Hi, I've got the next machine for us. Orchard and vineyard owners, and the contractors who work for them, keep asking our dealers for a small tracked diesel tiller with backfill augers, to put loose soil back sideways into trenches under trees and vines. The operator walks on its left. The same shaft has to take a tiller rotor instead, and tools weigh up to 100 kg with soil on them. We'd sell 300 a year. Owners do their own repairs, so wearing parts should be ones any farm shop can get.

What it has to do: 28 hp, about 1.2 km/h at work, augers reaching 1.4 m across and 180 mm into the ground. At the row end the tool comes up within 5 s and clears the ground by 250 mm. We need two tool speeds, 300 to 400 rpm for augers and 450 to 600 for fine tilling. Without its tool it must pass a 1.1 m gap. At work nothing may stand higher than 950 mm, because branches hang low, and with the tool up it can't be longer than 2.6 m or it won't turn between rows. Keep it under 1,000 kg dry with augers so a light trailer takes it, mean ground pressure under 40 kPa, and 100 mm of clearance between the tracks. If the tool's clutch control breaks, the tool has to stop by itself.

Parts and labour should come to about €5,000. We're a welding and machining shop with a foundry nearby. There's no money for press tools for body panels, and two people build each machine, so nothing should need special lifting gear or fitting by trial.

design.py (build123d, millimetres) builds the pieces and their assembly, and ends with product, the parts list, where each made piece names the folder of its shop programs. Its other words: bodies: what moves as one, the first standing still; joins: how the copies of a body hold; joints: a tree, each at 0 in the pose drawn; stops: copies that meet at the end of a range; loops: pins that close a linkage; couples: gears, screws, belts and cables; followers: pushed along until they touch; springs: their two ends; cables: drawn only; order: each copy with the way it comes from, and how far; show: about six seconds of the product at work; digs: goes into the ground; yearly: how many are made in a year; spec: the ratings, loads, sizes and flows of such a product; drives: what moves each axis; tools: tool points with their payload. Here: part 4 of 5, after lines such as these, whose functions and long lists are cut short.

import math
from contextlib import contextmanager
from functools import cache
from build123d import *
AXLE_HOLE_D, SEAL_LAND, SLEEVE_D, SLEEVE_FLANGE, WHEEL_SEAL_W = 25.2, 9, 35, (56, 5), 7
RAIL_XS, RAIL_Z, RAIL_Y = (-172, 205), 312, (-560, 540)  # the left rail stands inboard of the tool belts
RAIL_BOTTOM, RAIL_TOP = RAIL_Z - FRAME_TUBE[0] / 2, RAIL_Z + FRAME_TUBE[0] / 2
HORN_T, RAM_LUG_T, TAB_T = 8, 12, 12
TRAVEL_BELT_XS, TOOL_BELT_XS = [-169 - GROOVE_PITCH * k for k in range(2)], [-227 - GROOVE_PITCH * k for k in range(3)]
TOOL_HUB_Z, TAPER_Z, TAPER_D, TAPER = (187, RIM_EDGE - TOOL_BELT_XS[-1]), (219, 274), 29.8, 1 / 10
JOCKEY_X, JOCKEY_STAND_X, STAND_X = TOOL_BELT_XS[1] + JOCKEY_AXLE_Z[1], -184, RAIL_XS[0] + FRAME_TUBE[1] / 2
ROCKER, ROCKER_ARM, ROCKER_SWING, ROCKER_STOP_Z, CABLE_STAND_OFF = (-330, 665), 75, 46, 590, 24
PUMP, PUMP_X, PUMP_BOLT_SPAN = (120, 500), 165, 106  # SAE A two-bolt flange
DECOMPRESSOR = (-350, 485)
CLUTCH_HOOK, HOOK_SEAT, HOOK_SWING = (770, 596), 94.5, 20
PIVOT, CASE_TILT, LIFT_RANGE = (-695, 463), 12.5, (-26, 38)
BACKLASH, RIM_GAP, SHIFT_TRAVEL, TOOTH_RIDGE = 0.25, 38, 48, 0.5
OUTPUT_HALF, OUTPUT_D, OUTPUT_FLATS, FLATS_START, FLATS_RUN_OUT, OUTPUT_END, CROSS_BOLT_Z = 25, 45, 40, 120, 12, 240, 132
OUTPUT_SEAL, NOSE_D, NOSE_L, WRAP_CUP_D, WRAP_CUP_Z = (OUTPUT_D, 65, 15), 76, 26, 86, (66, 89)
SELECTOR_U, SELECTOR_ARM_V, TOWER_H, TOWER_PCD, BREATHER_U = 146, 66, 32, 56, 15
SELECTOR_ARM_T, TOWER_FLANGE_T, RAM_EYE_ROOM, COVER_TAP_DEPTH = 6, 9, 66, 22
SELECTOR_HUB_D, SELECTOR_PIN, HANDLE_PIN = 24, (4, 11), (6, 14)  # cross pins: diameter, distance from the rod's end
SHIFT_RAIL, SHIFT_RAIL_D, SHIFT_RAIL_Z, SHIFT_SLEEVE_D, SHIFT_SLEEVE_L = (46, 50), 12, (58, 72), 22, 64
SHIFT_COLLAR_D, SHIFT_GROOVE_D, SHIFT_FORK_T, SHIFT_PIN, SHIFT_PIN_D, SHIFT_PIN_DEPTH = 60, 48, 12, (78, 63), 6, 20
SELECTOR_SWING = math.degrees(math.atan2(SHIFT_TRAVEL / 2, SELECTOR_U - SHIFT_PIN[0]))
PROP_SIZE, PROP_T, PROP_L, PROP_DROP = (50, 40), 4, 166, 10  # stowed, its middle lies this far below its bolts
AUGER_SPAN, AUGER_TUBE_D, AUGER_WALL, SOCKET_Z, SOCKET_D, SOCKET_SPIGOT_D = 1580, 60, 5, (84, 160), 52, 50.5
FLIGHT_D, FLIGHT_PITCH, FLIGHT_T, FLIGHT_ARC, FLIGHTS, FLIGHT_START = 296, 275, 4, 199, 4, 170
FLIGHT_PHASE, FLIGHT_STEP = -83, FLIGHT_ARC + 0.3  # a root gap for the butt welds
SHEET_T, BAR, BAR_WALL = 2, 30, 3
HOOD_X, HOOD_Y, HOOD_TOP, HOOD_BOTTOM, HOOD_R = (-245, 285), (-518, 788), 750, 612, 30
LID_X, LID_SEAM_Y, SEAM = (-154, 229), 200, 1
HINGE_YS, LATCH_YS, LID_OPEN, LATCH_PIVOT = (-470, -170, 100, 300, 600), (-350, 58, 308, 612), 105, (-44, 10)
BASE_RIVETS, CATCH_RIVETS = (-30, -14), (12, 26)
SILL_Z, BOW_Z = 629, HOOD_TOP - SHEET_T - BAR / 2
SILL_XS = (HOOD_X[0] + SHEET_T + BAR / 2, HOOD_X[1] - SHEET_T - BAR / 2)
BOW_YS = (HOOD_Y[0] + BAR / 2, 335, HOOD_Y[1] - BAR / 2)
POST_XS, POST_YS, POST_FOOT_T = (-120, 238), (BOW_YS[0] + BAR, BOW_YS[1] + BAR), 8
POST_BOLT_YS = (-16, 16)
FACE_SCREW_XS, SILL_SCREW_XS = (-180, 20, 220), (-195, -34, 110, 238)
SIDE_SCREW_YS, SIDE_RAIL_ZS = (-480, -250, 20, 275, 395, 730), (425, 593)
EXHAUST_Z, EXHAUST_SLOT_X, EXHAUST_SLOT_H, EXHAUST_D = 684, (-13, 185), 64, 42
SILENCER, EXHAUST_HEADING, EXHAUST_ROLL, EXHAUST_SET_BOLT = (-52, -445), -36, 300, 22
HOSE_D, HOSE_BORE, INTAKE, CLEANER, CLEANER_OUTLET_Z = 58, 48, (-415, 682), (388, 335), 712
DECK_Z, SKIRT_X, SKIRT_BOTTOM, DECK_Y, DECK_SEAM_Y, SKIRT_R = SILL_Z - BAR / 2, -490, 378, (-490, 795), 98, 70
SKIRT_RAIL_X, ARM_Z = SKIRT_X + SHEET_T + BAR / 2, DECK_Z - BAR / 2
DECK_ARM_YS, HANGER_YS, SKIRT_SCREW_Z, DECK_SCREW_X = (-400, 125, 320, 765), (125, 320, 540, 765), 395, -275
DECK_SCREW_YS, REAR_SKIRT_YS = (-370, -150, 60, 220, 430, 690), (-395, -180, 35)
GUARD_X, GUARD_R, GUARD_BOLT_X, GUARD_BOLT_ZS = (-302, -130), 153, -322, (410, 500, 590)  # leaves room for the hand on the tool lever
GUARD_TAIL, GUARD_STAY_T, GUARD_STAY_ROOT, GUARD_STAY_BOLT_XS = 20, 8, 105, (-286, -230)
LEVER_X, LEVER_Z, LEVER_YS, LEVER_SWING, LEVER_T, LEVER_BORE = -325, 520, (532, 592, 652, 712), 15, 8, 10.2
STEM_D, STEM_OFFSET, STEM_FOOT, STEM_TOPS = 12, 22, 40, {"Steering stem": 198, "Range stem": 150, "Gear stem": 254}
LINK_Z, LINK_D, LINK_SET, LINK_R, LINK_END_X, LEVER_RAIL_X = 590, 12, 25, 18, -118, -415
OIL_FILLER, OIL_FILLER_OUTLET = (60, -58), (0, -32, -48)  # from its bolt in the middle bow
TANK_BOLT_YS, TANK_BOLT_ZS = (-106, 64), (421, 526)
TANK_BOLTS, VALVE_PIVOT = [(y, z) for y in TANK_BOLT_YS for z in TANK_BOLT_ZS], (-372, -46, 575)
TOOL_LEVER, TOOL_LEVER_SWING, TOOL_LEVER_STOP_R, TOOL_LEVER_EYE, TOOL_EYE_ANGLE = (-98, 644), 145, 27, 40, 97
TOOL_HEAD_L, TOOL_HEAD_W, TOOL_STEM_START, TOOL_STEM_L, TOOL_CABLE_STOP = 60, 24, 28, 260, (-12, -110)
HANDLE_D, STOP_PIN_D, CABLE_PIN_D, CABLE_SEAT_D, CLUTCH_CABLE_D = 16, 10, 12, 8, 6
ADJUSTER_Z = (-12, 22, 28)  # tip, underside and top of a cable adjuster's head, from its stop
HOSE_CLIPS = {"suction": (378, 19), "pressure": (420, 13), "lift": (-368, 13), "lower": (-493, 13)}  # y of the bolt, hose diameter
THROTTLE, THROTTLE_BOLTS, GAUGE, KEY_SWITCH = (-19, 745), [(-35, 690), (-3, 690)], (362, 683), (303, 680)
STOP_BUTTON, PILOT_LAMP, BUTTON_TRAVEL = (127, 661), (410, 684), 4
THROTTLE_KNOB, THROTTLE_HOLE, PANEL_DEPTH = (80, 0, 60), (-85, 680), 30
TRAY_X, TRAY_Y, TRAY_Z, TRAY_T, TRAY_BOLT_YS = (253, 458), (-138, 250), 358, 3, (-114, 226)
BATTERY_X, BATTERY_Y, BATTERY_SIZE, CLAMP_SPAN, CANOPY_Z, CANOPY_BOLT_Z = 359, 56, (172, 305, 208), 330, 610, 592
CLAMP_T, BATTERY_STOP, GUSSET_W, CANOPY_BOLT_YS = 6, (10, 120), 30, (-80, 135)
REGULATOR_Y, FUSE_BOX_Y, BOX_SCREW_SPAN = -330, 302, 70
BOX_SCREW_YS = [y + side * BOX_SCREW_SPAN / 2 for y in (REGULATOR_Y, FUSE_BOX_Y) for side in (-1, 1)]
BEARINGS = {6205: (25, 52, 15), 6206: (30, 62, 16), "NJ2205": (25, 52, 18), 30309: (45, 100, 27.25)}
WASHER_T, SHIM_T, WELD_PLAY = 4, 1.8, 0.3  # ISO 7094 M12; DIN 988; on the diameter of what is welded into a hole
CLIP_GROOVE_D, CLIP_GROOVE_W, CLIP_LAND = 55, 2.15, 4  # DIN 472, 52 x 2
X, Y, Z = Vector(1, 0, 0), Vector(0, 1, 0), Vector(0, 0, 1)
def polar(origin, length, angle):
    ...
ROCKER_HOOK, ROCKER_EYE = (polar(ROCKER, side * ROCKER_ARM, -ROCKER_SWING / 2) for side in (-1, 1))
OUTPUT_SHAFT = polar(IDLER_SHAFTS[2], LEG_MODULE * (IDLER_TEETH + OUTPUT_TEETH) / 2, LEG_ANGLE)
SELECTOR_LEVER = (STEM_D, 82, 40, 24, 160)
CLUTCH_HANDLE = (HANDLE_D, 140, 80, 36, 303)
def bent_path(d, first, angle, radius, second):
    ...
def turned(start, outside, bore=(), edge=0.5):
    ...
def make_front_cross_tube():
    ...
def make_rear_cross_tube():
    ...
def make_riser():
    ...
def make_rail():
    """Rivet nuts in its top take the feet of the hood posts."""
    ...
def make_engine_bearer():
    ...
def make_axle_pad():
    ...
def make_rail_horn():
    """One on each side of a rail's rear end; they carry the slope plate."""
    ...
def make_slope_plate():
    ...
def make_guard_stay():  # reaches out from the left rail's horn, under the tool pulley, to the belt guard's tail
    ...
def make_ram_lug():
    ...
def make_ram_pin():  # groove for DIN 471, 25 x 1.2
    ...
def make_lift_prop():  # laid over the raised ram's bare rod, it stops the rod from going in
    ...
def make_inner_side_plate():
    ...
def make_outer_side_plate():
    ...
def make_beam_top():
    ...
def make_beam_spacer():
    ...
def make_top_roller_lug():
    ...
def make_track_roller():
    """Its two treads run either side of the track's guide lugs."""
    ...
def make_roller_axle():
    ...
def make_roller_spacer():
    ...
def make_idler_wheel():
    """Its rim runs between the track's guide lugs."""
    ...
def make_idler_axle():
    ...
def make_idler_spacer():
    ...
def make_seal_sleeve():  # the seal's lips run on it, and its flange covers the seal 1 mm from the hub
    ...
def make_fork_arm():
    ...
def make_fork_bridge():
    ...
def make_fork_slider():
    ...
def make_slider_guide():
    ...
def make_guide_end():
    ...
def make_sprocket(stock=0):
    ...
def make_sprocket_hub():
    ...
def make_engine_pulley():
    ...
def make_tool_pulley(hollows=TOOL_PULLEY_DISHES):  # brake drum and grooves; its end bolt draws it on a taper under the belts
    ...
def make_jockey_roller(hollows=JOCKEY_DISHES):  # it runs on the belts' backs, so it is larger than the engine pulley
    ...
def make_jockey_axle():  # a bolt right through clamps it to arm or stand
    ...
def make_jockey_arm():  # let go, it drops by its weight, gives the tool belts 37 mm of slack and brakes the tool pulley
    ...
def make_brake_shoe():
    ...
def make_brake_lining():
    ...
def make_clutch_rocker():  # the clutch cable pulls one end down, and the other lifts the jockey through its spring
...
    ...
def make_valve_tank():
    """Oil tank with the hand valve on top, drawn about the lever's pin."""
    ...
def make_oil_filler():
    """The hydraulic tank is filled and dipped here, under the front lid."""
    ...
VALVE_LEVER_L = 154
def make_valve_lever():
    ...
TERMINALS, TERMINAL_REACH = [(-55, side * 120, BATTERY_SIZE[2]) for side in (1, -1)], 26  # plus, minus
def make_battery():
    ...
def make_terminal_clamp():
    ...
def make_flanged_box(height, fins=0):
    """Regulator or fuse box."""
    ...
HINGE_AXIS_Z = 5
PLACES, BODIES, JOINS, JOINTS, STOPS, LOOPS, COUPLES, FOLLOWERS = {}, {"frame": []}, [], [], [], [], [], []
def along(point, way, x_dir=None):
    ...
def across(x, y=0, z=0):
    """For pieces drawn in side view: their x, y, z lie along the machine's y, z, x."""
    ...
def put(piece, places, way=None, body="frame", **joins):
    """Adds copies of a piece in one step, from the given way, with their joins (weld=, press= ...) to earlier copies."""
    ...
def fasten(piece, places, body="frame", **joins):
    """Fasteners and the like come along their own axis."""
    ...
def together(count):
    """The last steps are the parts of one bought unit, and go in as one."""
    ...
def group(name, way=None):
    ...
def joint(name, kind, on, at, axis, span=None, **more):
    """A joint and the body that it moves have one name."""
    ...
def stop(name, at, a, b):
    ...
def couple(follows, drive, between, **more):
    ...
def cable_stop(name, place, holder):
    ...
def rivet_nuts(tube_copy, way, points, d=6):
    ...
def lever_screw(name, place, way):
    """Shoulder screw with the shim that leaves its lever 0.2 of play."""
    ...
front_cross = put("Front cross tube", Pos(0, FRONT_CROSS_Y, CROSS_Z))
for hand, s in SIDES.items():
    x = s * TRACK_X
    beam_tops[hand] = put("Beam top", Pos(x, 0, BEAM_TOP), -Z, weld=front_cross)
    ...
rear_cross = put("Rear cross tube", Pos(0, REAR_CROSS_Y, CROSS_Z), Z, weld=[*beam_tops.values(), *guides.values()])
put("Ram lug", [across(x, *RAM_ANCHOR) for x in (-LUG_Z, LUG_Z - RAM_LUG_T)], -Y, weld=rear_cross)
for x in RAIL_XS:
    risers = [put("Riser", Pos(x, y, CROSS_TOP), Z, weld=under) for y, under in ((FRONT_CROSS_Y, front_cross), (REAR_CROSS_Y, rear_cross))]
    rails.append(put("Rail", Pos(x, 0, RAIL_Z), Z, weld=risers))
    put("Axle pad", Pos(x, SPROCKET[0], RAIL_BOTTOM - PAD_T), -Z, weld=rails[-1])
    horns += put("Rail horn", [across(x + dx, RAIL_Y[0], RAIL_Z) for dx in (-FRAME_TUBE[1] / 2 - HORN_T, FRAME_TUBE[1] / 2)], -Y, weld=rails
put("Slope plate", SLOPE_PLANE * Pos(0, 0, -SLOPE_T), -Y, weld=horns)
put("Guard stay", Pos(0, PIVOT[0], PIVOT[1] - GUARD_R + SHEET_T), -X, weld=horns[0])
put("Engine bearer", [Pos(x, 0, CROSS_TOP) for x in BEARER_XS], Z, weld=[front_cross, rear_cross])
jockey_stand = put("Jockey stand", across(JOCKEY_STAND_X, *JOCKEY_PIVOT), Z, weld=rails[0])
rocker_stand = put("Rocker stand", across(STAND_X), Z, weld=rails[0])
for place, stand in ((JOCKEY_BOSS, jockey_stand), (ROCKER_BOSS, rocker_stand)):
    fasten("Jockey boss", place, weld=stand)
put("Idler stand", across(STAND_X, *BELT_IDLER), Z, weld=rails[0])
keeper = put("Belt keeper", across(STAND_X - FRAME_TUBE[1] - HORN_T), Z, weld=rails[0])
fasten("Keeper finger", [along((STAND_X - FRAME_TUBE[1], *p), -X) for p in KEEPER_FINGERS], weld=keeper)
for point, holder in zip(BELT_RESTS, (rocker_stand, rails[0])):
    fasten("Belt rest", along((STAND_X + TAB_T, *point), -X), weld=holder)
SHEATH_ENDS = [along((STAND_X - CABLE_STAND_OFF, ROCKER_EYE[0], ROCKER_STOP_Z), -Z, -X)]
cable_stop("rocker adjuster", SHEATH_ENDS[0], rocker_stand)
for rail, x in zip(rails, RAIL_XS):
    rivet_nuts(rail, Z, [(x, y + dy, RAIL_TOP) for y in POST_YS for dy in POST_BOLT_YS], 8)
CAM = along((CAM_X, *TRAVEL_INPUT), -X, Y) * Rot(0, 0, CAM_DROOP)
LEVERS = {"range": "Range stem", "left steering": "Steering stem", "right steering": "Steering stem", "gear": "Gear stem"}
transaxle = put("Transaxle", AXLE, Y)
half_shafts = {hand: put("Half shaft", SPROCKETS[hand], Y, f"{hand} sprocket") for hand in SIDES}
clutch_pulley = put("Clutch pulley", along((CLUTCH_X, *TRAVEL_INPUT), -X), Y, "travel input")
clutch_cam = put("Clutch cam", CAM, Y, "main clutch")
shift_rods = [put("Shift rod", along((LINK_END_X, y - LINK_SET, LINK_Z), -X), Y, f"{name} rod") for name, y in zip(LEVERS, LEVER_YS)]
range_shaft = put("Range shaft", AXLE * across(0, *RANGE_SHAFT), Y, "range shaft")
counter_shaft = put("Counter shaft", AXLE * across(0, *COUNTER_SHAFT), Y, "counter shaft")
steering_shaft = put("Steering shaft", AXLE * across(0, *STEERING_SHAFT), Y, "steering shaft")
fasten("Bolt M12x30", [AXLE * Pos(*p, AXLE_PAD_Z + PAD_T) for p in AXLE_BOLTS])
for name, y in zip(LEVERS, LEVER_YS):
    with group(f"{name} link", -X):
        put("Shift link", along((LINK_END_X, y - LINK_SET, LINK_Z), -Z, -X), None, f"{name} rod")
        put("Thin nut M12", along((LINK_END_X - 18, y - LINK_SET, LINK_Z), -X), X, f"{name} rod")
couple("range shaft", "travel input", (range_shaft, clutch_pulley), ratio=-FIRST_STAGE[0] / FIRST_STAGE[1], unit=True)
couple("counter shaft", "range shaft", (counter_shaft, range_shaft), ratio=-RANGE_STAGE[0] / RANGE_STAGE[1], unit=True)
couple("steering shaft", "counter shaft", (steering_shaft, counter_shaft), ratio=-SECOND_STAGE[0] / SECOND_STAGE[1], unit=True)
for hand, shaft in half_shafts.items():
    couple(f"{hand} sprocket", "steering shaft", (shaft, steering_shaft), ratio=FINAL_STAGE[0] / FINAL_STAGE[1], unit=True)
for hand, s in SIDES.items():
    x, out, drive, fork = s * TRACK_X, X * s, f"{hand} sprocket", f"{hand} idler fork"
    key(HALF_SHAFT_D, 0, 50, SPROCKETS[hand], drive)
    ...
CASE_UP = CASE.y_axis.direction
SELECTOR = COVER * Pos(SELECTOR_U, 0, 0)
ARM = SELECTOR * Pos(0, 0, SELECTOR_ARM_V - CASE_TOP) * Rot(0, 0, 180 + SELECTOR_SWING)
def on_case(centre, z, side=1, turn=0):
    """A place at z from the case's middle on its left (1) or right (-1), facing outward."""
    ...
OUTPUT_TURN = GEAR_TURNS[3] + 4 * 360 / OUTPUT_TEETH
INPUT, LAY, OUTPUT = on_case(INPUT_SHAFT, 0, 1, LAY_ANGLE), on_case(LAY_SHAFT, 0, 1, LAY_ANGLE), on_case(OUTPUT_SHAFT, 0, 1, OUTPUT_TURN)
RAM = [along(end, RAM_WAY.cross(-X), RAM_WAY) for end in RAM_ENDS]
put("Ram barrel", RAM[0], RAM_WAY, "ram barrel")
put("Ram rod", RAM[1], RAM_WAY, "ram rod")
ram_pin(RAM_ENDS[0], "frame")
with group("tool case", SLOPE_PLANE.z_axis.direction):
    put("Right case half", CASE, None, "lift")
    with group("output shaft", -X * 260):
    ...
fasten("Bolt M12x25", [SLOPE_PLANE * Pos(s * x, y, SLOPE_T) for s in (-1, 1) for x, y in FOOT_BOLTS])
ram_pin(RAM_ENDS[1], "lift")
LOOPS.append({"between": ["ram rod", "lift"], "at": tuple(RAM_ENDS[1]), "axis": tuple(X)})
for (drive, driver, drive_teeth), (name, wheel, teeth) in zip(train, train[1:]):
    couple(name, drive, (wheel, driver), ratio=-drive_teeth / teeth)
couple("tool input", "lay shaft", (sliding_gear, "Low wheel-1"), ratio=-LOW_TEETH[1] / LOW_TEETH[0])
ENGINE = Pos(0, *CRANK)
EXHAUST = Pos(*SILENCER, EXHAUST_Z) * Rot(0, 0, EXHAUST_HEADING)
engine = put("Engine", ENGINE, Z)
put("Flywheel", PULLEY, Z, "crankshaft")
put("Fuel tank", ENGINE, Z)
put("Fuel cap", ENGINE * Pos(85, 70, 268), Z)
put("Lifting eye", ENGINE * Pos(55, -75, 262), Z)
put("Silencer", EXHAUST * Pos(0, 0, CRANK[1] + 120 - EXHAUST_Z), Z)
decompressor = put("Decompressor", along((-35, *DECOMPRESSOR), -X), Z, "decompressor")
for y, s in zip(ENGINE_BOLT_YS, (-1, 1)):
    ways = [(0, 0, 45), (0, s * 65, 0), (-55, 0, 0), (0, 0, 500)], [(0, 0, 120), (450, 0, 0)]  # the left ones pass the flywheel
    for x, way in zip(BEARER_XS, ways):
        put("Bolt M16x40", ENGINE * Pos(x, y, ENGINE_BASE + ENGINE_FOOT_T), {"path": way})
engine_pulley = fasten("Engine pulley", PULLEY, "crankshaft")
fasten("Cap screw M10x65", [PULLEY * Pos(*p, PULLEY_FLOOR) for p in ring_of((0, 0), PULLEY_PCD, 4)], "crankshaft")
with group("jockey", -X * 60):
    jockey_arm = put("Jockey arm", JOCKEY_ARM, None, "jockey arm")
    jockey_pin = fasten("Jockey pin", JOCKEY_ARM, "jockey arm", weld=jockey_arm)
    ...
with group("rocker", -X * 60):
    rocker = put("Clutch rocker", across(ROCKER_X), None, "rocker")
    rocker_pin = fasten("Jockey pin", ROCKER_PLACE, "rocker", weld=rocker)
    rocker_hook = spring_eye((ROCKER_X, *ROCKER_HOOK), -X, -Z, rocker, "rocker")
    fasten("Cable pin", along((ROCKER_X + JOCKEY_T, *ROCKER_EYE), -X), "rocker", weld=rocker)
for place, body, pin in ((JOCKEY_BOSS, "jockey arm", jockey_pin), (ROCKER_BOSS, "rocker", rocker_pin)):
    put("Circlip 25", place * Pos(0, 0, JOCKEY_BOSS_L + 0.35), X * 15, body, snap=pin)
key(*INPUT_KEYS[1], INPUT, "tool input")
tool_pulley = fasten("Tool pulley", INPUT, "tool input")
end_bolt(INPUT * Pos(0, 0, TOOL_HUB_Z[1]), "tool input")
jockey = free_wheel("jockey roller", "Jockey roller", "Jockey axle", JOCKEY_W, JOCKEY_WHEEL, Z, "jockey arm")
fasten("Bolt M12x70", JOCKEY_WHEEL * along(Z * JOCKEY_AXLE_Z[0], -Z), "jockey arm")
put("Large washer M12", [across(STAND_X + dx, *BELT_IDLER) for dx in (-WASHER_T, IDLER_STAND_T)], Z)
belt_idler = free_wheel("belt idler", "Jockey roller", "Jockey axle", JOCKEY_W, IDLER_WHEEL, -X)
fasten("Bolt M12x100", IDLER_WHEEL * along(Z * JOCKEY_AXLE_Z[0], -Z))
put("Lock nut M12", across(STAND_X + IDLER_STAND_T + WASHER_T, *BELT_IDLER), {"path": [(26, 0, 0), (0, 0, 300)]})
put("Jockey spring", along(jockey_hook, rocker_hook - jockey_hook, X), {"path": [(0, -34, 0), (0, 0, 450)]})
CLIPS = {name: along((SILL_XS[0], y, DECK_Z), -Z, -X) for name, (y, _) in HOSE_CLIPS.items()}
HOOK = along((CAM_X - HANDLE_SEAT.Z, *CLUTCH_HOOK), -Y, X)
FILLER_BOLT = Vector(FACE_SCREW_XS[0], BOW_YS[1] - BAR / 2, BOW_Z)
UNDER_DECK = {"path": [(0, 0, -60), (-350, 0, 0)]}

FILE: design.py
with group("hood frame", Z):
    cross_sills = [put("Cross sill", Pos(0, BOW_YS[0], SILL_Z))]
    sills = [put("Sill", Pos(x, 0, SILL_Z) * Rot(0, 90 - 90 * s, 0), X * s, weld=cross_sills) for x, s in zip(SILL_XS, (-1, 1))]
    cross_sills += [put("Cross sill", Pos(0, y, SILL_Z) * Rot(turn, 0, 0), Z, weld=sills) for y, turn in zip(BOW_YS[1:], (0, 180))]
    right_posts, bows = [], []
    for y, bow_y, cross_sill in zip(POST_YS, BOW_YS, cross_sills):
        posts = put("Post", [Pos(x, y, RAIL_TOP + POST_FOOT_T) for x in POST_XS], Z, weld=cross_sill)
        bows.append(put("Bow", Pos(0, bow_y, BOW_Z), Z, weld=posts))
        put("Left post foot", Pos(RAIL_XS[0], y, RAIL_TOP), -Z, weld=posts[0])
        put("Right post foot", Pos(RAIL_XS[1], y, RAIL_TOP), -Z, weld=posts[1])
        right_posts.append(posts[1])
    stays = put("Front stay", [Pos(x, BOW_YS[2] - BAR, DECK_Z) for x in POST_XS], Z, weld=cross_sills[2])
    bows.append(put("Bow", Pos(0, BOW_YS[2], BOW_Z) * Rot(180, 0, 0), Z, weld=stays))
    stays = [put("Front stay", Pos(x - s * BAR, LID_SEAM_Y - BAR, DECK_Z), Z, weld=sill) for x, s, sill in zip(SILL_XS, (-1, 1), sills)]
    put("Bow", Pos(0, LID_SEAM_Y, BOW_Z), Z, weld=stays)  # both lids rest on it
    side_rails = put("Side rail", [Pos(POST_XS[1], 0, z) for z in SIDE_RAIL_ZS], X, weld=right_posts)
    deck_arms = put("Deck arm", [Pos(0, y, ARM_Z) for y in DECK_ARM_YS], -Z, weld=sills[0])
    lever_rail = put("Lever rail", Pos(LEVER_RAIL_X, DECK_ARM_YS[2] + BAR / 2, ARM_Z), Z, weld=deck_arms[2:])
    put("Lever tab", [along((LEVER_X, y + LEVER_T / 2 + TAB_T + 0.1, LEVER_Z), -Y, X) for y in LEVER_YS], -Z, weld=lever_rail)
    put("Hook tab", HOOK, -Z, weld=cross_sills[2])
    skirt_rail = put("Skirt rail", Pos(SKIRT_RAIL_X, 0, ARM_Z), -X, weld=deck_arms)
    hangers = put("Skirt hanger", [Pos(SKIRT_RAIL_X, y, SKIRT_SCREW_Z) for y in HANGER_YS], -Z, weld=skirt_rail)
    put("Tank hanger", [across(SKIRT_X + SHEET_T, y) for y in TANK_BOLT_YS], -Z, weld=skirt_rail)
    for sill, x, s in zip(sills, SILL_XS, (-1, 1)):
        rivet_nuts(sill, X * s, [(x + s * BAR / 2, y, SILL_Z) for y in SIDE_SCREW_YS])
    for end, y, s in zip((0, 2), HOOD_Y, (-1, 1)):
        rivet_nuts(bows[end], Y * s, [(x, y, BOW_Z) for x in FACE_SCREW_XS])
        rivet_nuts(cross_sills[end], Y * s, [(x, y, SILL_Z) for x in SILL_SCREW_XS])
    for side_rail, z, ys in zip(side_rails, SIDE_RAIL_ZS, ([*TRAY_BOLT_YS, *BOX_SCREW_YS], [*TRAY_BOLT_YS, *BOX_SCREW_YS[:2]])):
        rivet_nuts(side_rail, X, [(TRAY_X[0], y, z) for y in ys])
    rivet_nuts(bows[1], -Y, [FILLER_BOLT])
    rivet_nuts(side_rails[1], Z, [(POST_XS[1], y, CANOPY_Z - SHEET_T) for y in CANOPY_BOLT_YS])
    for deck_arm, y in zip(deck_arms, DECK_ARM_YS):
        rivet_nuts(deck_arm, Z, [(DECK_SCREW_X, y, DECK_Z)])
    for hanger, y in zip(hangers, HANGER_YS):
        rivet_nuts(hanger, -X, [(SKIRT_X + SHEET_T, y, SKIRT_SCREW_Z)])
    rivet_nuts(skirt_rail, Z, [(SKIRT_RAIL_X, y, DECK_Z) for y in DECK_SCREW_YS])
    rivet_nuts(skirt_rail, -X, [(SKIRT_X + SHEET_T, y, ARM_Z) for y in REAR_SKIRT_YS + HANGER_YS])
    put("Rivet nut M6", list(CLIPS.values()), UNDER_DECK, crimp=sills[0])
for x, way in zip(RAIL_XS, ([(0, 0, 30), (-350, 0, 0)], [(0, 0, 30), (0, 45, 0), (350, 0, 0)])):
    put("Bolt M8x25", [Pos(x, y + dy, RAIL_TOP + POST_FOOT_T) for y in POST_YS for dy in POST_BOLT_YS], {"path": way})
fasten("Gear pump", across(PUMP_X, *PUMP))
fasten("Cap screw M10x25", [across(PUMP_X + 10, PUMP[0] + s * PUMP_BOLT_SPAN / 2, PUMP[1]) for s in (-1, 1)])
for name, place in CLIPS.items():  # they hold the hoses clear of the belts
    put(f"Hose hanger {HOSE_CLIPS[name][1]}", place, UNDER_DECK)
    put("Bolt M6x16", place * Pos(0, 0, 2), UNDER_DECK)
# The belts are endless, and go over the pulleys' free ends with the idler and the jockey slack
travel_belts = [put("Travel belt", across(x), {"in_place": "wound"}) for x in TRAVEL_BELT_XS]
tool_belts = [put("Tool belt", across(x), {"in_place": "wound"}) for x in TOOL_BELT_XS]
couple("crankshaft", "tool input", (engine_pulley, tool_pulley), belt=tool_belts[1])
couple("jockey roller", "crankshaft", (jockey, engine_pulley), belt=tool_belts[1], crossed=True)
couple("belt idler", "crankshaft", (belt_idler, engine_pulley), belt=travel_belts[0], crossed=True)
couple("travel input", "crankshaft", (clutch_pulley, engine_pulley), belt=travel_belts[0])

# 7. The hand controls
def knob_seat(place, sizes):
    path = bent_path(*sizes)
    return place * along(path @ 1 - (path % 1) * 18, path % 1)


stems = {}
for (name, piece), y, rod in reversed(list(zip(LEVERS.items(), LEVER_YS, shift_rods))):
    body = f"{name} lever"
    with group(body, {"path": [(0, 0, -21), (-25, 0, 0), (0, 0, 300)]}):
        arm = put("Lever arm", along((LEVER_X, y + LEVER_T / 2, LEVER_Z), -Y, X), None, body)
        stems[name] = put(piece, Pos(LEVER_X - STEM_OFFSET, y, LEVER_Z + STEM_FOOT), -X, body, weld=arm)
    lever_screw(f"{name} screw", along((LEVER_X, y + LEVER_T / 2 + 0.1, LEVER_Z), -Y), {"path": [(0, -23, 0), (-45, 0, 0), (0, 0, 300)]})
    # Range and gear rods have detents in the transaxle; the steering rods spring back to the middle
    joint(body, "hinge", "frame", (LEVER_X, y, LEVER_Z), Y, (-LEVER_SWING, LEVER_SWING), holds_by=[rod, transaxle])
    joint(f"{name} rod", "slide", "frame", (LINK_END_X, y - LINK_SET, LINK_Z), X, (-20, 20))
    LOOPS.append({"between": [body, f"{name} rod"], "type": "slot", "at": (LEVER_X, y, LINK_Z), "axis": tuple(Y), "along": tuple(Z)})
    for at in (-LEVER_SWING, LEVER_SWING):
        stop(body, at, rod, transaxle)
HANDLE = CAM * along(HANDLE_SEAT, -Y, X)
handle = put("Clutch handle", HANDLE, HANDLE.x_axis.direction, "main clutch")
put("Spring pin 6x30", HANDLE * Pos(HANDLE_PIN[1], 0), HANDLE.z_axis.direction * 35, "main clutch", press=[handle, clutch_cam])
fasten("Clutch knob", knob_seat(HANDLE, CLUTCH_HANDLE), "main clutch", press=handle)
hook = put("Clutch hook", HOOK * Pos(0, 0, -LEVER_T - 0.1), Y * 40, "clutch hook")
lever_screw("hook screw", HOOK * Rot(180, 0, 0), Y * 30)
joint("clutch hook", "hinge", "frame", HOOK.position, -Y, (0, HOOK_SWING))
FOLLOWERS.append({"joint": "clutch hook", "between": [hook, handle], "toward": -1})
fasten("Ball knob", knob_seat(LEVER_ROD, SELECTOR_LEVER), "selector")
joint("sliding gear", "slide", "tool input", INPUT.position, X, (0, SHIFT_TRAVEL))
joint("selector", "hinge", "lift", SELECTOR.position, -CASE_UP, (0, 2 * SELECTOR_SWING), holds_by=[detent_ball, shift_sleeve])
joint("shift fork", "slide", "lift", on_case(SHIFT_RAIL, 0).position, X, (0, SHIFT_TRAVEL))
joint("detent ball", "slide", "lift", DETENT.position, CASE_UP, (0, 2.4))
LOOPS.append({"between": ["selector", "shift fork"], "type": "slot", "axis": tuple(CASE_UP), "along": tuple(ARM.x_axis.direction),
              "at": tuple(on_case((SHIFT_PIN[0], SELECTOR_ARM_V + SELECTOR_ARM_T / 2), SHIFT_TRAVEL / 2).position)})
couple("sliding gear", "shift fork", (sliding_gear, shift_fork), ratio=1)
FOLLOWERS.append({"joint": "detent ball", "between": [detent_ball, shift_sleeve], "toward": -1})

# 8. Battery and electrics
BATTERY = Pos(BATTERY_X, BATTERY_Y, TRAY_Z + TRAY_T)
with group("battery tray", X):
    tray = put("Battery tray", Pos(0, 0, TRAY_Z))
    put("Tray strap", [across(TRAY_X[1], y, CANOPY_BOLT_Z) for y in STRAP_YS], X, weld=tray)
    put("Tray gusset", [along((TRAY_X[0] + TRAY_T, y, TRAY_Z + TRAY_T), -Y, X) for y in (TRAY_Y[0] + TRAY_T, TRAY_Y[1])], Z, weld=tray)
    bar, length = BATTERY_STOP
    put("Battery stop", [BATTERY * Rot(0, 0, turn) * across(-length / 2, size / 2 - 2.5 + bar / 2, bar / 2)
                         for turn, size in zip((90, 180, 270, 0), BATTERY_SIZE[:2] * 2)], Z, weld=tray)
put("Bolt M6x16", [across(TRAY_X[0] + TRAY_T, y, z) for y in TRAY_BOLT_YS for z in SIDE_RAIL_ZS], {"path": [(100, 0, 0), (0, 0, 350)]})
CLAMP_Z = TRAY_Z + TRAY_T + BATTERY_SIZE[2]
battery = put("Battery", BATTERY, {"path": [(0, 0, 32), (250, 0, 0)]})
fasten("Terminal clamp", [BATTERY * Pos(p) * Rot(0, 0, turn) for p, turn in zip(TERMINALS, (0, 180))], press=battery)
put("Battery clamp", Pos(BATTERY_X, BATTERY_Y, CLAMP_Z), Z)
fasten("Tie rod", [Pos(*p, CLAMP_Z + 16) for p in CLAMP_BOLTS])
fasten("Lock nut M8", [along((*p, TRAY_Z), -Z) for p in CLAMP_BOLTS])
fasten("Lock nut M8", [Pos(*p, CLAMP_Z + CLAMP_T) for p in CLAMP_BOLTS])
put("Battery canopy", Pos(0, 0, CANOPY_Z), X)
put("Bolt M6x16", [Pos(POST_XS[1], y, CANOPY_Z) for y in CANOPY_BOLT_YS], Z * 200)
fasten("Bolt M6x12", [across(TRAY_X[1] + TRAY_T + SHEET_T, y, CANOPY_BOLT_Z) for y in STRAP_YS])
fasten("Lock nut M6", [along((TRAY_X[1], y, CANOPY_BOLT_Z), -X) for y in STRAP_YS])
for piece, y in (("Regulator", REGULATOR_Y), ("Fuse box", FUSE_BOX_Y)):
    fasten(piece, across(TRAY_X[0], y, SIDE_RAIL_ZS[0]))
    fasten("Bolt M6x16", [across(TRAY_X[0] + 3, y + s * BOX_SCREW_SPAN / 2, SIDE_RAIL_ZS[0]) for s in (-1, 1)])
# The lift prop is stowed above the regulator
put("Lift prop", along((TRAY_X[0], REGULATOR_Y - PROP_L / 2, SIDE_RAIL_ZS[1] - PROP_DROP), Y, Z), X)
fasten("Bolt M6x16", [across(TRAY_X[0] + PROP_T, y, SIDE_RAIL_ZS[1]) for y in BOX_SCREW_YS[:2]])

# 9. Deck, skirt and belt guard
put("Front deck", Pos(0, 0, DECK_Z), Z)
put("Rear skirt", Pos(0, 0, SKIRT_BOTTOM), -X)
fasten("Bolt M6x16", [along((SKIRT_X, y, ARM_Z), -X) for y in REAR_SKIRT_YS])
valve = put("Valve tank", Pos(VALVE_PIVOT), {"path": [(BAR + 1, 0, 0), (0, 0, 400)]})
valve_lever = put("Valve lever", Pos(VALVE_PIVOT), Z, "lift lever")
together(2)
fasten("Bolt M8x20", [along((SKIRT_X, *p), -X) for p in TANK_BOLTS])
put("Oil filler", Pos(FILLER_BOLT), Z)
fasten("Bolt M6x16", along(FILLER_BOLT - Y * 3, -Y))
with group("belt guard", -X * 220):
    guard = put("Guard side", across(GUARD_X[0], *PIVOT))
    put("Guard band", across(GUARD_X[0] + SHEET_T, *PIVOT), X, weld=guard)
fasten("Bolt M6x12", [along((GUARD_BOLT_X, DECK_Y[0] - SHEET_T, z), -Y) for z in GUARD_BOLT_ZS])
fasten("Lock nut M6", [along((GUARD_BOLT_X, DECK_Y[0] + SHEET_T, z), Y) for z in GUARD_BOLT_ZS])
fasten("Guard bolt", [along((x, PIVOT[0] + GUARD_TAIL / 2, PIVOT[1] - GUARD_R), -Z) for x in GUARD_STAY_BOLT_XS])
put("Rear deck", Pos(0, 0, DECK_Z), Z)
fasten("Bolt M6x16", [Pos(*p, DECK_Z + SHEET_T) for p in deck_screws(DECK_Y)])
put("Front skirt", Pos(0, 0, SKIRT_BOTTOM), -X)
fasten("Bolt M6x16", [along((SKIRT_X, y, z), -X) for y in HANGER_YS for z in (SKIRT_SCREW_Z, ARM_Z)])
with group("decompressor handle", -X * 480):
    put("Decompressor handle", along((-45, *DECOMPRESSOR), Y, -X), None, "decompressor")
    put("Thin nut M8", along((-60, *DECOMPRESSOR), -X), X, "decompressor")
for (name, piece), y in zip(LEVERS.items(), LEVER_YS):
    top = Pos(LEVER_X - STEM_OFFSET, y, LEVER_Z + STEM_TOPS[piece])
    if name == "range":
        fasten("Ball knob", top * Pos(0, 0, -18), "range lever")
    else:
        fasten("Grip", top, f"{name} lever", press=stems[name])
fasten("Short grip", Pos(VALVE_PIVOT) * Pos(0, 0, VALVE_LEVER_L), "lift lever", press=valve_lever)
joint("lift lever", "hinge", "frame", VALVE_PIVOT, Y, (-LEVER_SWING, LEVER_SWING), holds_by=[valve_lever, valve])  # springs back
joint("decompressor", "hinge", "frame", (-35, *DECOMPRESSOR), X, (0, 60), holds_by=[decompressor, engine])  # springs back

# 10. The hood, its fittings and the lids
HOOD = Pos(0, 0, HOOD_TOP)
LIDS = {"rear lid": (HOOD_Y[0], LID_SEAM_Y), "front lid": (LID_SEAM_Y, HOOD_Y[1])}
for piece, y, s in (("Rear face", HOOD_Y[0], -1), ("Front face", HOOD_Y[1] + SHEET_T, 1)):
    put(piece, along((0, y, HOOD_TOP), -Y, X), Y if s > 0 else {"path": [(0, -20, 0), (0, 0, 300)]})
    screws = [(x, z) for x, z in HOOD_END_SCREWS if s > 0 or x not in SILL_SCREW_XS[:2]]
    fasten("Bolt M6x16", [along((x, y + min(s, 0) * SHEET_T, HOOD_TOP + z), Y * s) for x, z in screws])
put("Exhaust pipe", EXHAUST * Rot(EXHAUST_ROLL, 0, 0), EXHAUST.x_axis.direction)
with group("exhaust set bolt", Z):
    put("Bolt M8x16", EXHAUST * Pos(EXHAUST_SET_BOLT, 0, EXHAUST_D / 2 + 16))
    put("Thin nut M8", EXHAUST * Pos(EXHAUST_SET_BOLT, 0, SILENCER_CROWN), -Z)
with group("right hood side", Z):
    right_side = put("Right hood side", HOOD)
    for name, (rear, front) in LIDS.items():
        leaves = []
        for y in (y for y in HINGE_YS if rear < y < front):
            put("Fixed leaf", HOOD * Pos(LID_X[1], y, HINGE_AXIS_Z), Z, weld=right_side)  # spot welds
            leaves.append(put("Lid leaf", HOOD * Pos(LID_X[1], y, HINGE_AXIS_Z), Z, name))
            together(2)
        put(name.capitalize(), HOOD * Pos(0, 0, -SHEET_T), -X, name, weld=leaves)
        latches = {f"latch {k}": y for k, y in enumerate(LATCH_YS, 1) if rear < y < front}
        for y in latches.values():
            put("Latch catch", HOOD * Pos(LID_X[0], y), X, name)
            fasten("Rivet", [HOOD * Pos(LID_X[0] + dx, y, 2) for dx in CATCH_RIVETS], name)
        # Open, a lid rests past centre on its hinges' own stops, which are not drawn
        joint(name, "hinge", "frame", (LID_X[1], rear, HOOD_TOP + HINGE_AXIS_Z), Y, (0, LID_OPEN), after=dict.fromkeys(latches, 100), holds_by="hand")
fasten("Bolt M6x16", [across(HOOD_X[1], y, SILL_Z) for y in SIDE_SCREW_YS[:3] + SIDE_SCREW_YS[5:]])
with group("left hood side", Z):
    put("Left hood side", HOOD)
    for k, y in enumerate(LATCH_YS, 1):
        pin = Vector(LID_X[0] + LATCH_PIVOT[0], y, HOOD_TOP + LATCH_PIVOT[1])
        unit = [put("Latch base", HOOD * Pos(LID_X[0], y), Z), put("Latch lever", Pos(pin), Z, f"latch {k}")]
        together(2)
        fasten("Rivet", [HOOD * Pos(LID_X[0] + dx, y, 2) for dx in BASE_RIVETS])
        joint(f"latch {k}", "hinge", "frame", pin, -Y, (0, 100), holds_by=unit)
    fasten("Grommet", across(HOOD_X[0], *THROTTLE_HOLE))
    for piece, point in (("Gauge", GAUGE), ("Key switch", KEY_SWITCH), ("Pilot lamp", PILOT_LAMP)):
        fasten(piece, along((HOOD_X[0], *point), -X, Y))
    place = along((HOOD_X[0], *STOP_BUTTON), -X, Y)
    unit = [fasten("Stop button", place), fasten("Stop button head", place, "stop button")]
    together(2)
    joint("stop button", "slide", "frame", place.position, X, (0, BUTTON_TRAVEL), holds_by=unit)
    fasten("Gauge nut", across(HOOD_X[0] + SHEET_T, *GAUGE))
    fasten("Key switch nut", [across(HOOD_X[0] + SHEET_T, *point) for point in (KEY_SWITCH, PILOT_LAMP, STOP_BUTTON)])
    place = along((HOOD_X[0], *THROTTLE), -X, -Y)
    unit = [fasten("Throttle base", place), fasten("Throttle lever", place, "throttle")]
    together(2)
    joint("throttle", "hinge", "frame", place.position, -X, (0, 70), holds_by=unit)
    fasten("Bolt M6x12", [along((HOOD_X[0] - 3, *p), -X) for p in THROTTLE_BOLTS])
    fasten("Lock nut M6", [across(HOOD_X[0] + SHEET_T, *p) for p in THROTTLE_BOLTS])
fasten("Bolt M6x16", [along((HOOD_X[0], y, SILL_Z), -X) for y in SIDE_SCREW_YS])
air_cleaner = put("Air cleaner", Pos(*CLEANER, CLEANER_OUTLET_Z), X)
fasten("Bolt M6x20", [across(HOOD_X[1] + 4, y, SILL_Z) for y in SIDE_SCREW_YS[3:5]])
# The hose is bent and pushed on both stubs, with its clips already slid over it
hose = put("Intake hose", Pos(HOSE_ENDS[0]), {"in_place": "threaded"}, press=[engine, air_cleaner])
for place in (along(HOSE_ENDS[0] + X * 10, X, Y), along(HOSE_ENDS[1] + CLEANER_OUTLET[1] * 10, CLEANER_OUTLET[1], Z.cross(CLEANER_OUTLET[1]))):
    put("Hose clip", place, {"in_place": "opened"}, clamp=hose)

# 11. The tool clutch lever
BRACKET = along((TOOL_LEVER[0], HOOD_Y[0] - SHEET_T, TOOL_LEVER[1]), -Y, X)
HEAD = BRACKET * Pos(0, 0, TAB_T + 0.1)
TOOL_STEM = HEAD * along((-TOOL_STEM_START, 0, LEVER_T + HANDLE_D / 2), -X)
SHEATH_ENDS.append(BRACKET * along((*TOOL_CABLE_STOP, TAB_T + CABLE_STAND_OFF), -Y, Z))
with group("tool lever bracket", -Y * 60):
    bracket = put("Tool lever bracket", BRACKET)
    stop_pins = fasten("Stop pin", [BRACKET * Pos(*p) for p in TOOL_LEVER_STOPS], weld=bracket)
    cable_stop("lever adjuster", SHEATH_ENDS[1], bracket)
fasten("Bolt M6x30", [BRACKET * Pos(*p, TAB_T) for p in TOOL_LEVER_BOLTS])
with group("tool lever", -Y):
    head = put("Tool lever head", HEAD, None, "tool clutch")
    lever = put("Tool lever stem", TOOL_STEM, -X, "tool clutch", weld=head)
    fasten("Cable pin", HEAD * Pos(*TOOL_EYE), "tool clutch", weld=head)
    fasten("Tool grip", TOOL_STEM * Pos(0, 0, TOOL_STEM_L), "tool clutch", press=lever)
lever_screw("tool lever screw", BRACKET * Pos(0, 0, TAB_T), -Y * 30)
joint("tool clutch", "hinge", "frame", BRACKET.position, Y, (0, TOOL_LEVER_SWING))
COUPLES.append({"follows": "rocker", "drive": "tool clutch", "ratio": ROCKER_SWING / TOOL_LEVER_SWING, "cable": True})
for at, stop_pin in zip((0, TOOL_LEVER_SWING), stop_pins):
    stop("tool clutch", at, head, stop_pin)

# 12. The augers
for hand, s in (("left", 1), ("right", -1)):
    SOCKET = on_case(OUTPUT_SHAFT, 0, s, OUTPUT_TURN)
    with group(f"{hand} auger", X * -s * OUTPUT_END):
        auger_tube = put("Auger tube", SOCKET * Pos(0, 0, SOCKET_Z[1]), None, "augers")
        socket = put("Auger socket", SOCKET * Pos(0, 0, SOCKET_Z[0]), X * s, "augers", press=auger_tube, weld=auger_tube)
        put("Wrap cup", SOCKET, X * s, "augers", weld=socket)
        fasten("Auger cap", SOCKET * Pos(0, 0, AUGER_SPAN / 2 - FLIGHT_T - 3), "augers", weld=auger_tube)
        before = []
        for k in range(FLIGHTS):
            place = SOCKET * Pos(0, 0, FLIGHT_START + k * FLIGHT_PITCH * FLIGHT_STEP / 360) * Rot(0, 0, FLIGHT_PHASE + k * FLIGHT_STEP)
            before = [fasten("Auger flight", place, "augers", weld=[auger_tube, *before])]
    fasten("Bolt M12x70", SOCKET * across(SOCKET_D / 2, 0, CROSS_BOLT_Z), "augers")
    fasten("Lock nut M12", SOCKET * along((-SOCKET_D / 2, 0, CROSS_BOLT_Z), -X), "augers")


# 13. Cables and hoses
# Hose fittings, ring terminals and the ties that hold the wires to the hood frame are left off
def cable(d, finish, *stations):
    """Stations are (point, way), on the frame, or (point, way, body)."""
    return {"d": d, "finish": finish, "through": [[(*body, "frame")[0], tuple(Vector(point)), tuple(Vector(way).normalized())] for point, way, *body in stations]}


def to_stud(name, aside=(0, 0, 0)):
    root, way, _ = STUDS[name]
    return ENGINE.position + Vector(root) + way * STUD_L + Vector(aside), -way


def from_box(y):
    return (TRAY_X[0] + 10, y, SIDE_RAIL_ZS[0] + 20), Z


def on_panel(place, way, dy=0, dz=0):
    return (HOOD_X[0] + PANEL_DEPTH, place[0] + dy, place[1] + dz), way


def on_valve(x, y, z):
    return Vector(VALVE_PIVOT) + Vector(x, y, z), Y * y


def through_adjuster(place, sense):
    return [((place * Pos(0, 0, z)).position, place.z_axis.direction * sense) for z in (ADJUSTER_Z[0], ADJUSTER_Z[2])[::sense]]


def through_clip(name):
    eye = (CLIPS[name] * Pos(clip_eye(HOSE_CLIPS[name][1]))).position
    return [(eye + X * dx, X) for dx in (-12, 12)]


RED_WIRE, BLACK_WIRE, HOSE = "red plastic", "black plastic", "black rubber"
POLES = [BATTERY.position + Vector(p) + Vector(0, s * TERMINAL_REACH, 9) for p, s in zip(TERMINALS, (1, -1))]
PORTS = [((RAM[0] * Pos(x, 42, 0)).position, X, "ram barrel") for x in RAM_PORTS]
CABLES = {
    "tool clutch": cable(CLUTCH_CABLE_D, BLACK_WIRE, ((HEAD * Pos(*TOOL_EYE, CABLE_STAND_OFF)).position - Z * CABLE_SEAT_D / 2, -Z, "tool clutch"),
                         *through_adjuster(SHEATH_ENDS[1], 1), ((-148, -500, 430), (-0.2, 1, -0.8)), ((-146, -400, 380), Y), ((-160, -300, 410), (-0.2, 1, 1)),
                         *through_adjuster(SHEATH_ENDS[0], -1), (Vector(STAND_X - CABLE_STAND_OFF, *ROCKER_EYE) - Z * CABLE_SEAT_D / 2, Z, "rocker")),
    "throttle": cable(5, BLACK_WIRE, ((HOOD_X[0] - 16, *polar(THROTTLE, 32, 215)), (-0.3, -0.82, -0.57)), ((HOOD_X[0] - 24, -74, 700), (0, -0.5, -1)),
                      ((HOOD_X[0], *THROTTLE_HOLE), X), ((-100, -72, 664), (1, 0, -0.3)), to_stud("governor")),
    "battery plus": cable(8, RED_WIRE, (POLES[0], Y), ((296, 254, 550), (-0.5, 1, -0.9)), ((240, 270, 485), (-1, 0, -0.8)), to_stud("starter")),
    "battery minus": cable(8, BLACK_WIRE, (POLES[1], -Y), ((295, -165, 555), (-0.5, -1, -0.4)), ((225, -215, 515), (-1, -0.1, -0.4)), to_stud("earth")),
    "fuse feed": cable(4, RED_WIRE, from_box(FUSE_BOX_Y - 14), ((238, FUSE_BOX_Y - 14, 468), -X), ((140, 296, 440), -X),
                       (to_stud("starter", (-6, 6, 0))[0], -Y)),
    "key feed": cable(4, RED_WIRE, from_box(FUSE_BOX_Y + 14), ((214, 345, 560), (-0.2, 0, 1)), ((212, 364, 630), Z), ((150, 345, 688), (-1, -0.4, 0)),
                      ((0, KEY_SWITCH[0], 686), -X), on_panel(KEY_SWITCH, -X, dz=6)),
    "start": cable(4, BLACK_WIRE, on_panel(KEY_SWITCH, X, dz=-6), ((0, KEY_SWITCH[0], 674), X), ((120, 368, 630), -Z), ((150, 340, 450), (0, -0.6, -1)),
                   ((150, 280, 414), (-0.3, -1, 0)), to_stud("solenoid")),
    "gauge feed": cable(3, RED_WIRE, on_panel(KEY_SWITCH, X, dy=7), ((-190, 332, 682), Y), on_panel(GAUGE, -X, dy=-8)),
    "run": cable(3, RED_WIRE, on_panel(KEY_SWITCH, X, dy=-7), ((-176, 240, 676), -Y), ((-174, 160, 668), -Y), on_panel(STOP_BUTTON, -X, dy=5)),
    "fuel valve": cable(3, RED_WIRE, on_panel(STOP_BUTTON, X, dy=-5), ((-180, 60, 660), -Y), ((-150, -70, 648), (0.6, -1, 0)), ((-60, -100, 640), X),
                        to_stud("fuel valve")),
    "lamp feed": cable(3, RED_WIRE, on_panel(GAUGE, X, 14, -6), ((-196, 392, 681), Y), on_panel(PILOT_LAMP, -X, dy=-3)),
    "lamp earth": cable(3, BLACK_WIRE, on_panel(PILOT_LAMP, X, dy=5), ((POST_XS[0], POST_YS[1] + BAR / 2, PILOT_LAMP[1]), -Y)),
    "sender": cable(3, BLACK_WIRE, on_panel(GAUGE, X, 8, 14), ((-170, 320, 704), -Y), ((-165, 0, 704), -Y), ((-90, -60, 690), (1, 0, -0.3)), to_stud("sender")),
    "alternator": cable(6, BLACK_WIRE, from_box(REGULATOR_Y - 10), ((235, -290, 490), (-0.4, 1, 0)), ((180, -225, 480), (-1, 1, 0)), to_stud("alternator")),
    "charge": cable(4, RED_WIRE, from_box(REGULATOR_Y + 10), ((243, -290, 466), (-0.4, 1, 0)), ((238, -200, 444), Y), ((238, 200, 444), Y),
                    ((205, 270, 448), Y), ((234, FUSE_BOX_Y, 473), (1, 0, 0.1)), (from_box(FUSE_BOX_Y)[0], -Z)),
    "filler": cable(19, HOSE, (FILLER_BOLT + Vector(OIL_FILLER) + Vector(OIL_FILLER_OUTLET), -Y), ((-160, 115, 636), (-0.6, -1, -0.6)),
                    ((-235, 58, 588), (-1, -0.3, -0.4)), (Vector(VALVE_PIVOT) + Vector(12, 96, -14), -X)),
    "suction": cable(19, HOSE, on_valve(-10, 132, -150), ((-382, 280, 520), (0, 1, 0.7)), *through_clip("suction"), ((-90, 396, 570), (1, -0.1, -0.2)),
                     ((90, 320, 556), (1, -0.6, 0)), ((196, 215, 513), (0.1, -1, -0.4)), ((198, PUMP[0] + 34, PUMP[1]), -Y)),
    "pressure": cable(13, HOSE, on_valve(-45, 30, -12), ((-415, 300, 566), Y), ((-360, 410, 572), (1, 0.6, 0.2)), *through_clip("pressure"),
                      ((-70, 402, 598), (1, -0.5, 0)), ((115, 315, 594), (1, -0.4, 0)), ((200, 215, 612), -Y), ((200, PUMP[0], PUMP[1] + 40), -Z)),
    "lift": cable(13, HOSE, on_valve(-34, -30, -12), ((-400, -255, 560), -Y), ((-325, -340, 574), (1, -0.4, 0.4)), *through_clip("lift"), ((-120, -375, 490), (0, -0.1, -1)),
                  ((-114, -368, 290), (0, 0.2, -1)), PORTS[0]),
    "lower": cable(13, HOSE, on_valve(-60, -30, -12), ((-430, -360, 560), -Y), ((-335, -460, 578), (1, -0.45, 0.35)), *through_clip("lower"),
                   ((-150, -458, 540), (0.3, 0.3, -1)), ((-116, -428, 360), -Z), ((-116, -490, 262), (0.4, -1, -0.4)), PORTS[1]),
}


def copies(piece, shape):
    return [place * shape for place in PLACES[piece]]


if __name__ == "__main__":
    assembly = Compound(children=[
        *copies("Front cross tube", make_front_cross_tube()),  # Front cross tube
        *copies("Beam top", make_beam_top()),  # Beam top
        *copies("Inner side plate", make_inner_side_plate()),  # Inner side plate
        *copies("Beam spacer", make_beam_spacer()),  # Beam spacer
        *copies("Top roller lug", make_top_roller_lug()),  # Top roller lug
        *copies("Slider guide", make_slider_guide()),  # Slider guide
        *copies("Guide end", make_guide_end()),  # Guide end
        *copies("Rear cross tube", make_rear_cross_tube()),  # Rear cross tube
        *copies("Ram lug", make_ram_lug()),  # Ram lug
        *copies("Riser", make_riser()),  # Riser
        *copies("Rail", make_rail()),  # Rail
        *copies("Axle pad", make_axle_pad()),  # Axle pad
        *copies("Rail horn", make_rail_horn()),  # Rail horn
        *copies("Slope plate", make_slope_plate()),  # Slope plate
        *copies("Guard stay", make_guard_stay()),  # Guard stay
        *copies("Engine bearer", make_engine_bearer()),  # Engine bearer
        *copies("Jockey stand", make_jockey_stand()),  # Jockey stand
        *copies("Jockey boss", make_jockey_boss()),  # Jockey boss
        *copies("Eye bolt", make_eye_bolt()),  # Eye bolt
        *copies("Idler stand", make_idler_stand()),  # Idler stand
        *copies("Rocker stand", make_rocker_stand()),  # Rocker stand
        *copies("Belt keeper", make_belt_keeper()),  # Belt keeper
        *copies("Keeper finger", make_keeper_finger()),  # Keeper finger
        *copies("Belt rest", make_belt_rest()),  # Belt rest
        *copies("Cable stop", make_cable_stop()),  # Cable stop
        *copies("Cable adjuster", make_cable_adjuster()),  # Cable adjuster
        *copies("Thin nut M8", make_thin_nut(8)),  # Thin nut M8
        *copies("Thin nut M10", make_thin_nut(10)),  # Thin nut M10
        *copies("Rivet nut M8", make_rivet_nut(8)),  # Rivet nut M8
        *copies("Transaxle", make_transaxle()),  # Transaxle
        *copies("Half shaft", make_half_shaft()),  # Half shaft
        *copies("Clutch pulley", make_clutch_pulley()),  # Clutch pulley
        *copies("Clutch cam", make_clutch_cam()),  # Clutch cam
        *copies("Shift rod", make_shift_rod()),  # Shift rod
        *copies("Range shaft", make_range_shaft()),  # Range shaft

        *copies("Counter shaft", make_counter_shaft()),  # Counter shaft
        *copies("Steering shaft", make_steering_shaft()),  # Steering shaft
        *copies("Bolt M12x30", make_bolt(12, 30)),  # Bolt M12x30
        *copies("Shift link", make_shift_link()),  # Shift link
        *copies("Thin nut M12", make_thin_nut(12)),  # Thin nut M12
        *copies("Key 10x50", make_key(35, 50)),  # Key 10x50
        *copies("Sprocket hub", make_sprocket_hub()),  # Sprocket hub
        *copies("Sprocket", make_sprocket()),  # Sprocket
        *copies("Large washer M12", make_ring(13.5, 44, WASHER_T)),  # Large washer M12
        *copies("Bolt M12x20", make_bolt(12, 20)),  # Bolt M12x20
        *copies("Fork bridge", make_fork_bridge()),  # Fork bridge
        *copies("Fork slider", make_fork_slider()),  # Fork slider
        *copies("Fork arm", make_fork_arm()),  # Fork arm
        *copies("Idler wheel", make_idler_wheel()),  # Idler wheel
        *copies("Inner ring 6205", make_inner_ring(6205)),  # Inner ring 6205
        *copies("Outer ring 6205", make_outer_ring(6205)),  # Outer ring 6205
        *copies("Circlip 52", make_circlip(45.5, CLIP_GROOVE_D, 2)),  # Circlip 52
        *copies("Idler axle", make_idler_axle()),  # Idler axle
        *copies("Idler spacer", make_idler_spacer()),  # Idler spacer
        *copies("Wheel seal", make_lip_seal(SLEEVE_D, BEARINGS[6205][1] + 0.04, WHEEL_SEAL_W)),  # Wheel seal
        *copies("Seal sleeve", make_seal_sleeve()),  # Seal sleeve
        *copies("Flange bolt M16x25", make_flange_bolt()),  # Flange bolt M16x25
        *copies("Bolt M16x100", make_bolt(16, 100)),  # Bolt M16x100
        *copies("Thin nut M16", make_thin_nut(16)),  # Thin nut M16
        *copies("Track roller", make_track_roller()),  # Track roller
        *copies("Roller axle", make_roller_axle()),  # Roller axle
        *copies("Roller spacer", make_roller_spacer()),  # Roller spacer
        *copies("Outer side plate", make_outer_side_plate()),  # Outer side plate
        *copies("Bolt M10x20", make_bolt(10, 20)),  # Bolt M10x20
        *copies("Rubber track", make_track()),  # Rubber track
        *copies("Ram barrel", make_ram_barrel()),  # Ram barrel
        *copies("Ram rod", make_ram_rod()),  # Ram rod
        *copies("Ram pin", make_ram_pin()),  # Ram pin
        *copies("Circlip 25", make_circlip(23.9, 30, 1.2)),  # Circlip 25
        *copies("Right case half", make_right_case_half()),  # Right case half
        *copies("Output shaft", make_output_shaft()),  # Output shaft
        *copies("Output gear", make_output_gear()),  # Output gear
        *copies("Inner ring 30309", make_inner_ring(30309)),  # Inner ring 30309
        *copies("Outer ring 30309", make_outer_ring(30309)),  # Outer ring 30309
        *copies("Lay shaft", make_lay_shaft()),  # Lay shaft
        *copies("Key 10x125", make_key(35, 125)),  # Key 10x125
        *copies("Lay pinion", make_lay_pinion()),  # Lay pinion
        *copies("High wheel", make_high_wheel()),  # High wheel
        *copies("Inner ring 6206", make_inner_ring(6206)),  # Inner ring 6206
        *copies("Outer ring 6206", make_outer_ring(6206)),  # Outer ring 6206
        *copies("Idler gear", make_idler_gear()),  # Idler gear
        *copies("Inner ring NJ2205", make_inner_ring("NJ2205")),  # Inner ring NJ2205
        *copies("Outer ring NJ2205", make_outer_ring("NJ2205")),  # Outer ring NJ2205
        *copies("Gear pin", make_gear_pin()),  # Gear pin
        *copies("Long gear pin", make_long_gear_pin()),  # Long gear pin
        *copies("Input shaft", make_input_shaft()),  # Input shaft
        *copies("Sliding gear", make_sliding_gear()),  # Sliding gear
        *copies("Circlip 35", make_circlip(33, 41, 1.5)),  # Circlip 35
        *copies("Shift fork", make_shift_fork()),  # Shift fork
        *copies("Shift sleeve", make_shift_sleeve()),  # Shift sleeve
        *copies("Shift rail", make_shift_rail()),  # Shift rail
        *copies("Low wheel", make_low_wheel()),  # Low wheel
        *copies("Left case half", make_left_case_half()),  # Left case half
        *copies("Cap screw M10x65", make_cap_screw(65)),  # Cap screw M10x65
        *copies("Trunnion", make_trunnion()),  # Trunnion
        *copies("Cap screw M10x25", make_cap_screw(25)),  # Cap screw M10x25
        *copies("Input seal", make_lip_seal(TAPER_D, 47.04, 7)),  # Input seal
        *copies("Lay cap", make_lay_cap()),  # Lay cap
        *copies("Bolt M8x20", make_bolt(8, 20)),  # Bolt M8x20
        *copies("Output cap", make_output_cap()),  # Output cap
        *copies("Output seal", make_ring(OUTPUT_JOURNALS[1][0], OUTPUT_SEAL[1] + 0.04, OUTPUT_SEAL[2])),  # Output seal
        *copies("Oil plug", make_bolt(12, 10)),  # Oil plug
        *copies("Pedestal foot", make_pedestal_foot()),  # Pedestal foot
        *copies("Pedestal web", make_pedestal_web()),  # Pedestal web
        *copies("Pedestal ring", make_pedestal_ring()),  # Pedestal ring
        *copies("Trunnion bush", make_trunnion_bush()),  # Trunnion bush
        *copies("Sealing cap", make_lip_seal(0, 47.04, 7)),  # Sealing cap
        *copies("Case cover", make_case_cover()),  # Case cover
        *copies("Cover rail", make_cover_rail()),  # Cover rail
        *copies("Cover cross bar", make_cover_cross_bar()),  # Cover cross bar
        *copies("Cover rib", make_cover_rib()),  # Cover rib
        *copies("Selector plate", make_selector_plate()),  # Selector plate
        *copies("Selector tower", make_selector_tower()),  # Selector tower
        *copies("Selector seal", make_lip_seal(12, 22.04, 7)),  # Selector seal
        *copies("Black bolt M6x16", make_bolt(6, 16)),  # Black bolt M6x16
        *copies("Selector lever", make_selector_lever()),  # Selector lever
        *copies("Shaft collar", make_ring(STEM_D, 24, 9)),  # Shaft collar
        *copies("Selector arm", make_selector_arm()),  # Selector arm
        *copies("Selector hub", make_selector_hub()),  # Selector hub
        *copies("Bolt M8x16", make_bolt(8, 16)),  # Bolt M8x16
        *copies("Spring pin 4x24", make_spring_pin(4, 24)),  # Spring pin 4x24
        *copies("Detent body", make_detent_body()),  # Detent body
        *copies("Detent ball", make_detent_ball()),  # Detent ball
        *copies("Bolt M8x30", make_bolt(8, 30)),  # Bolt M8x30
        *copies("Bolt M8x12", make_bolt(8, 12)),  # Bolt M8x12
        *copies("Breather", make_breather()),  # Breather
        *copies("Bolt M12x25", make_bolt(12, 25)),  # Bolt M12x25
        *copies("Engine", make_engine()),  # Engine
        *copies("Flywheel", make_flywheel()),  # Flywheel
        *copies("Fuel tank", make_fuel_tank()),  # Fuel tank
        *copies("Fuel cap", make_fuel_cap()),  # Fuel cap
        *copies("Lifting eye", make_lifting_eye()),  # Lifting eye
        *copies("Silencer", make_silencer()),  # Silencer
        *copies("Decompressor", make_decompressor()),  # Decompressor
        *copies("Bolt M16x40", make_bolt(16, 40)),  # Bolt M16x40
        *copies("Engine pulley", make_engine_pulley()),  # Engine pulley
        *copies("Key 8x40", make_key(27, 40)),  # Key 8x40
        *copies("Tool pulley", make_tool_pulley()),  # Tool pulley
        *copies("Jockey arm", make_jockey_arm()),  # Jockey arm
        *copies("Jockey pin", make_jockey_pin()),  # Jockey pin
        *copies("Cable pin", make_cable_pin()),  # Cable pin
        *copies("Jockey roller", make_jockey_roller()),  # Jockey roller
        *copies("Jockey axle", make_jockey_axle()),  # Jockey axle
        *copies("Bolt M12x100", make_bolt(12, 100)),  # Bolt M12x100
        *copies("Brake shoe", make_brake_shoe()),  # Brake shoe
        *copies("Brake lining", make_brake_lining()),  # Brake lining
        *copies("Large washer M8", make_ring(8.4, 24, 2)),  # Large washer M8
        *copies("Clutch rocker", make_clutch_rocker()),  # Clutch rocker
        *copies("Jockey spring", make_jockey_spring()),  # Jockey spring
        *copies("Cross sill", make_cross_sill()),  # Cross sill
        *copies("Sill", make_sill()),  # Sill
        *copies("Post", make_post()),  # Post
        *copies("Bow", make_bow()),  # Bow
        *copies("Left post foot", make_left_post_foot()),  # Left post foot
        *copies("Right post foot", make_right_post_foot()),  # Right post foot
        *copies("Front stay", make_front_stay()),  # Front stay
        *copies("Side rail", make_side_rail()),  # Side rail
        *copies("Deck arm", make_deck_arm()),  # Deck arm
        *copies("Lever rail", make_lever_rail()),  # Lever rail
        *copies("Lever tab", make_lever_tab()),  # Lever tab
        *copies("Skirt rail", make_skirt_rail()),  # Skirt rail
        *copies("Skirt hanger", make_skirt_hanger()),  # Skirt hanger
        *copies("Tank hanger", make_tank_hanger()),  # Tank hanger
        *copies("Rivet nut M6", make_rivet_nut(6)),  # Rivet nut M6
        *copies("Bolt M8x25", make_bolt(8, 25)),  # Bolt M8x25
        *copies("Gear pump", make_gear_pump()),  # Gear pump
        *copies("Hose hanger 19", make_p_clip(19)),  # Hose hanger 19
        *copies("Bolt M6x16", make_bolt(6, 16)),  # Bolt M6x16
        *copies("Hose hanger 13", make_p_clip(13)),  # Hose hanger 13
        *copies("Travel belt", make_travel_belt()),  # Travel belt
        *copies("Tool belt", make_tool_belt()),  # Tool belt
        *copies("Lever arm", make_lever_arm()),  # Lever arm
        *copies("Gear stem", make_gear_stem()),  # Gear stem
        *copies("Shoulder screw", make_shoulder_screw_screw()),  # Shoulder screw
        *copies("Shim ring", make_ring(10.1, 16, SHIM_T)),  # Shim ring
        *copies("Steering stem", make_steering_stem()),  # Steering stem
        *copies("Range stem", make_range_stem()),  # Range stem
        *copies("Clutch handle", make_clutch_handle()),  # Clutch handle
        *copies("Spring pin 6x30", make_spring_pin(6, 30)),  # Spring pin 6x30
        *copies("Clutch knob", make_ball_knob(50, HANDLE_D - 0.6)),  # Clutch knob
        *copies("Hook tab", make_hook_tab()),  # Hook tab
        *copies("Clutch hook", make_clutch_hook()),  # Clutch hook
        *copies("Ball knob", make_ball_knob()),  # Ball knob
        *copies("Battery tray", make_battery_tray()),  # Battery tray
        *copies("Tray strap", make_tray_strap()),  # Tray strap
        *copies("Tray gusset", make_tray_gusset()),  # Tray gusset
        *copies("Battery stop", make_battery_stop()),  # Battery stop
        *copies("Battery", make_battery()),  # Battery
        *copies("Terminal clamp", make_terminal_clamp()),  # Terminal clamp
        *copies("Battery clamp", make_battery_clamp()),  # Battery clamp
        *copies("Tie rod", turned(-240, [(8, 0)])),  # Tie rod
        *copies("Lock nut M8", make_lock_nut(8)),  # Lock nut M8
        *copies("Battery canopy", make_battery_canopy()),  # Battery canopy
        *copies("Bolt M6x12", make_bolt(6, 12)),  # Bolt M6x12
        *copies("Lock nut M6", make_lock_nut(6)),  # Lock nut M6
        *copies("Regulator", make_flanged_box(24, fins=5)),  # Regulator
        *copies("Fuse box", make_flanged_box(30)),  # Fuse box
        *copies("Lift prop", make_lift_prop()),  # Lift prop
        *copies("Front deck", make_front_deck()),  # Front deck
        *copies("Rear skirt", make_rear_skirt()),  # Rear skirt
        *copies("Valve tank", make_valve_tank()),  # Valve tank
        *copies("Valve lever", make_valve_lever()),  # Valve lever
        *copies("Oil filler", make_oil_filler()),  # Oil filler
        *copies("Guard side", make_guard_side()),  # Guard side
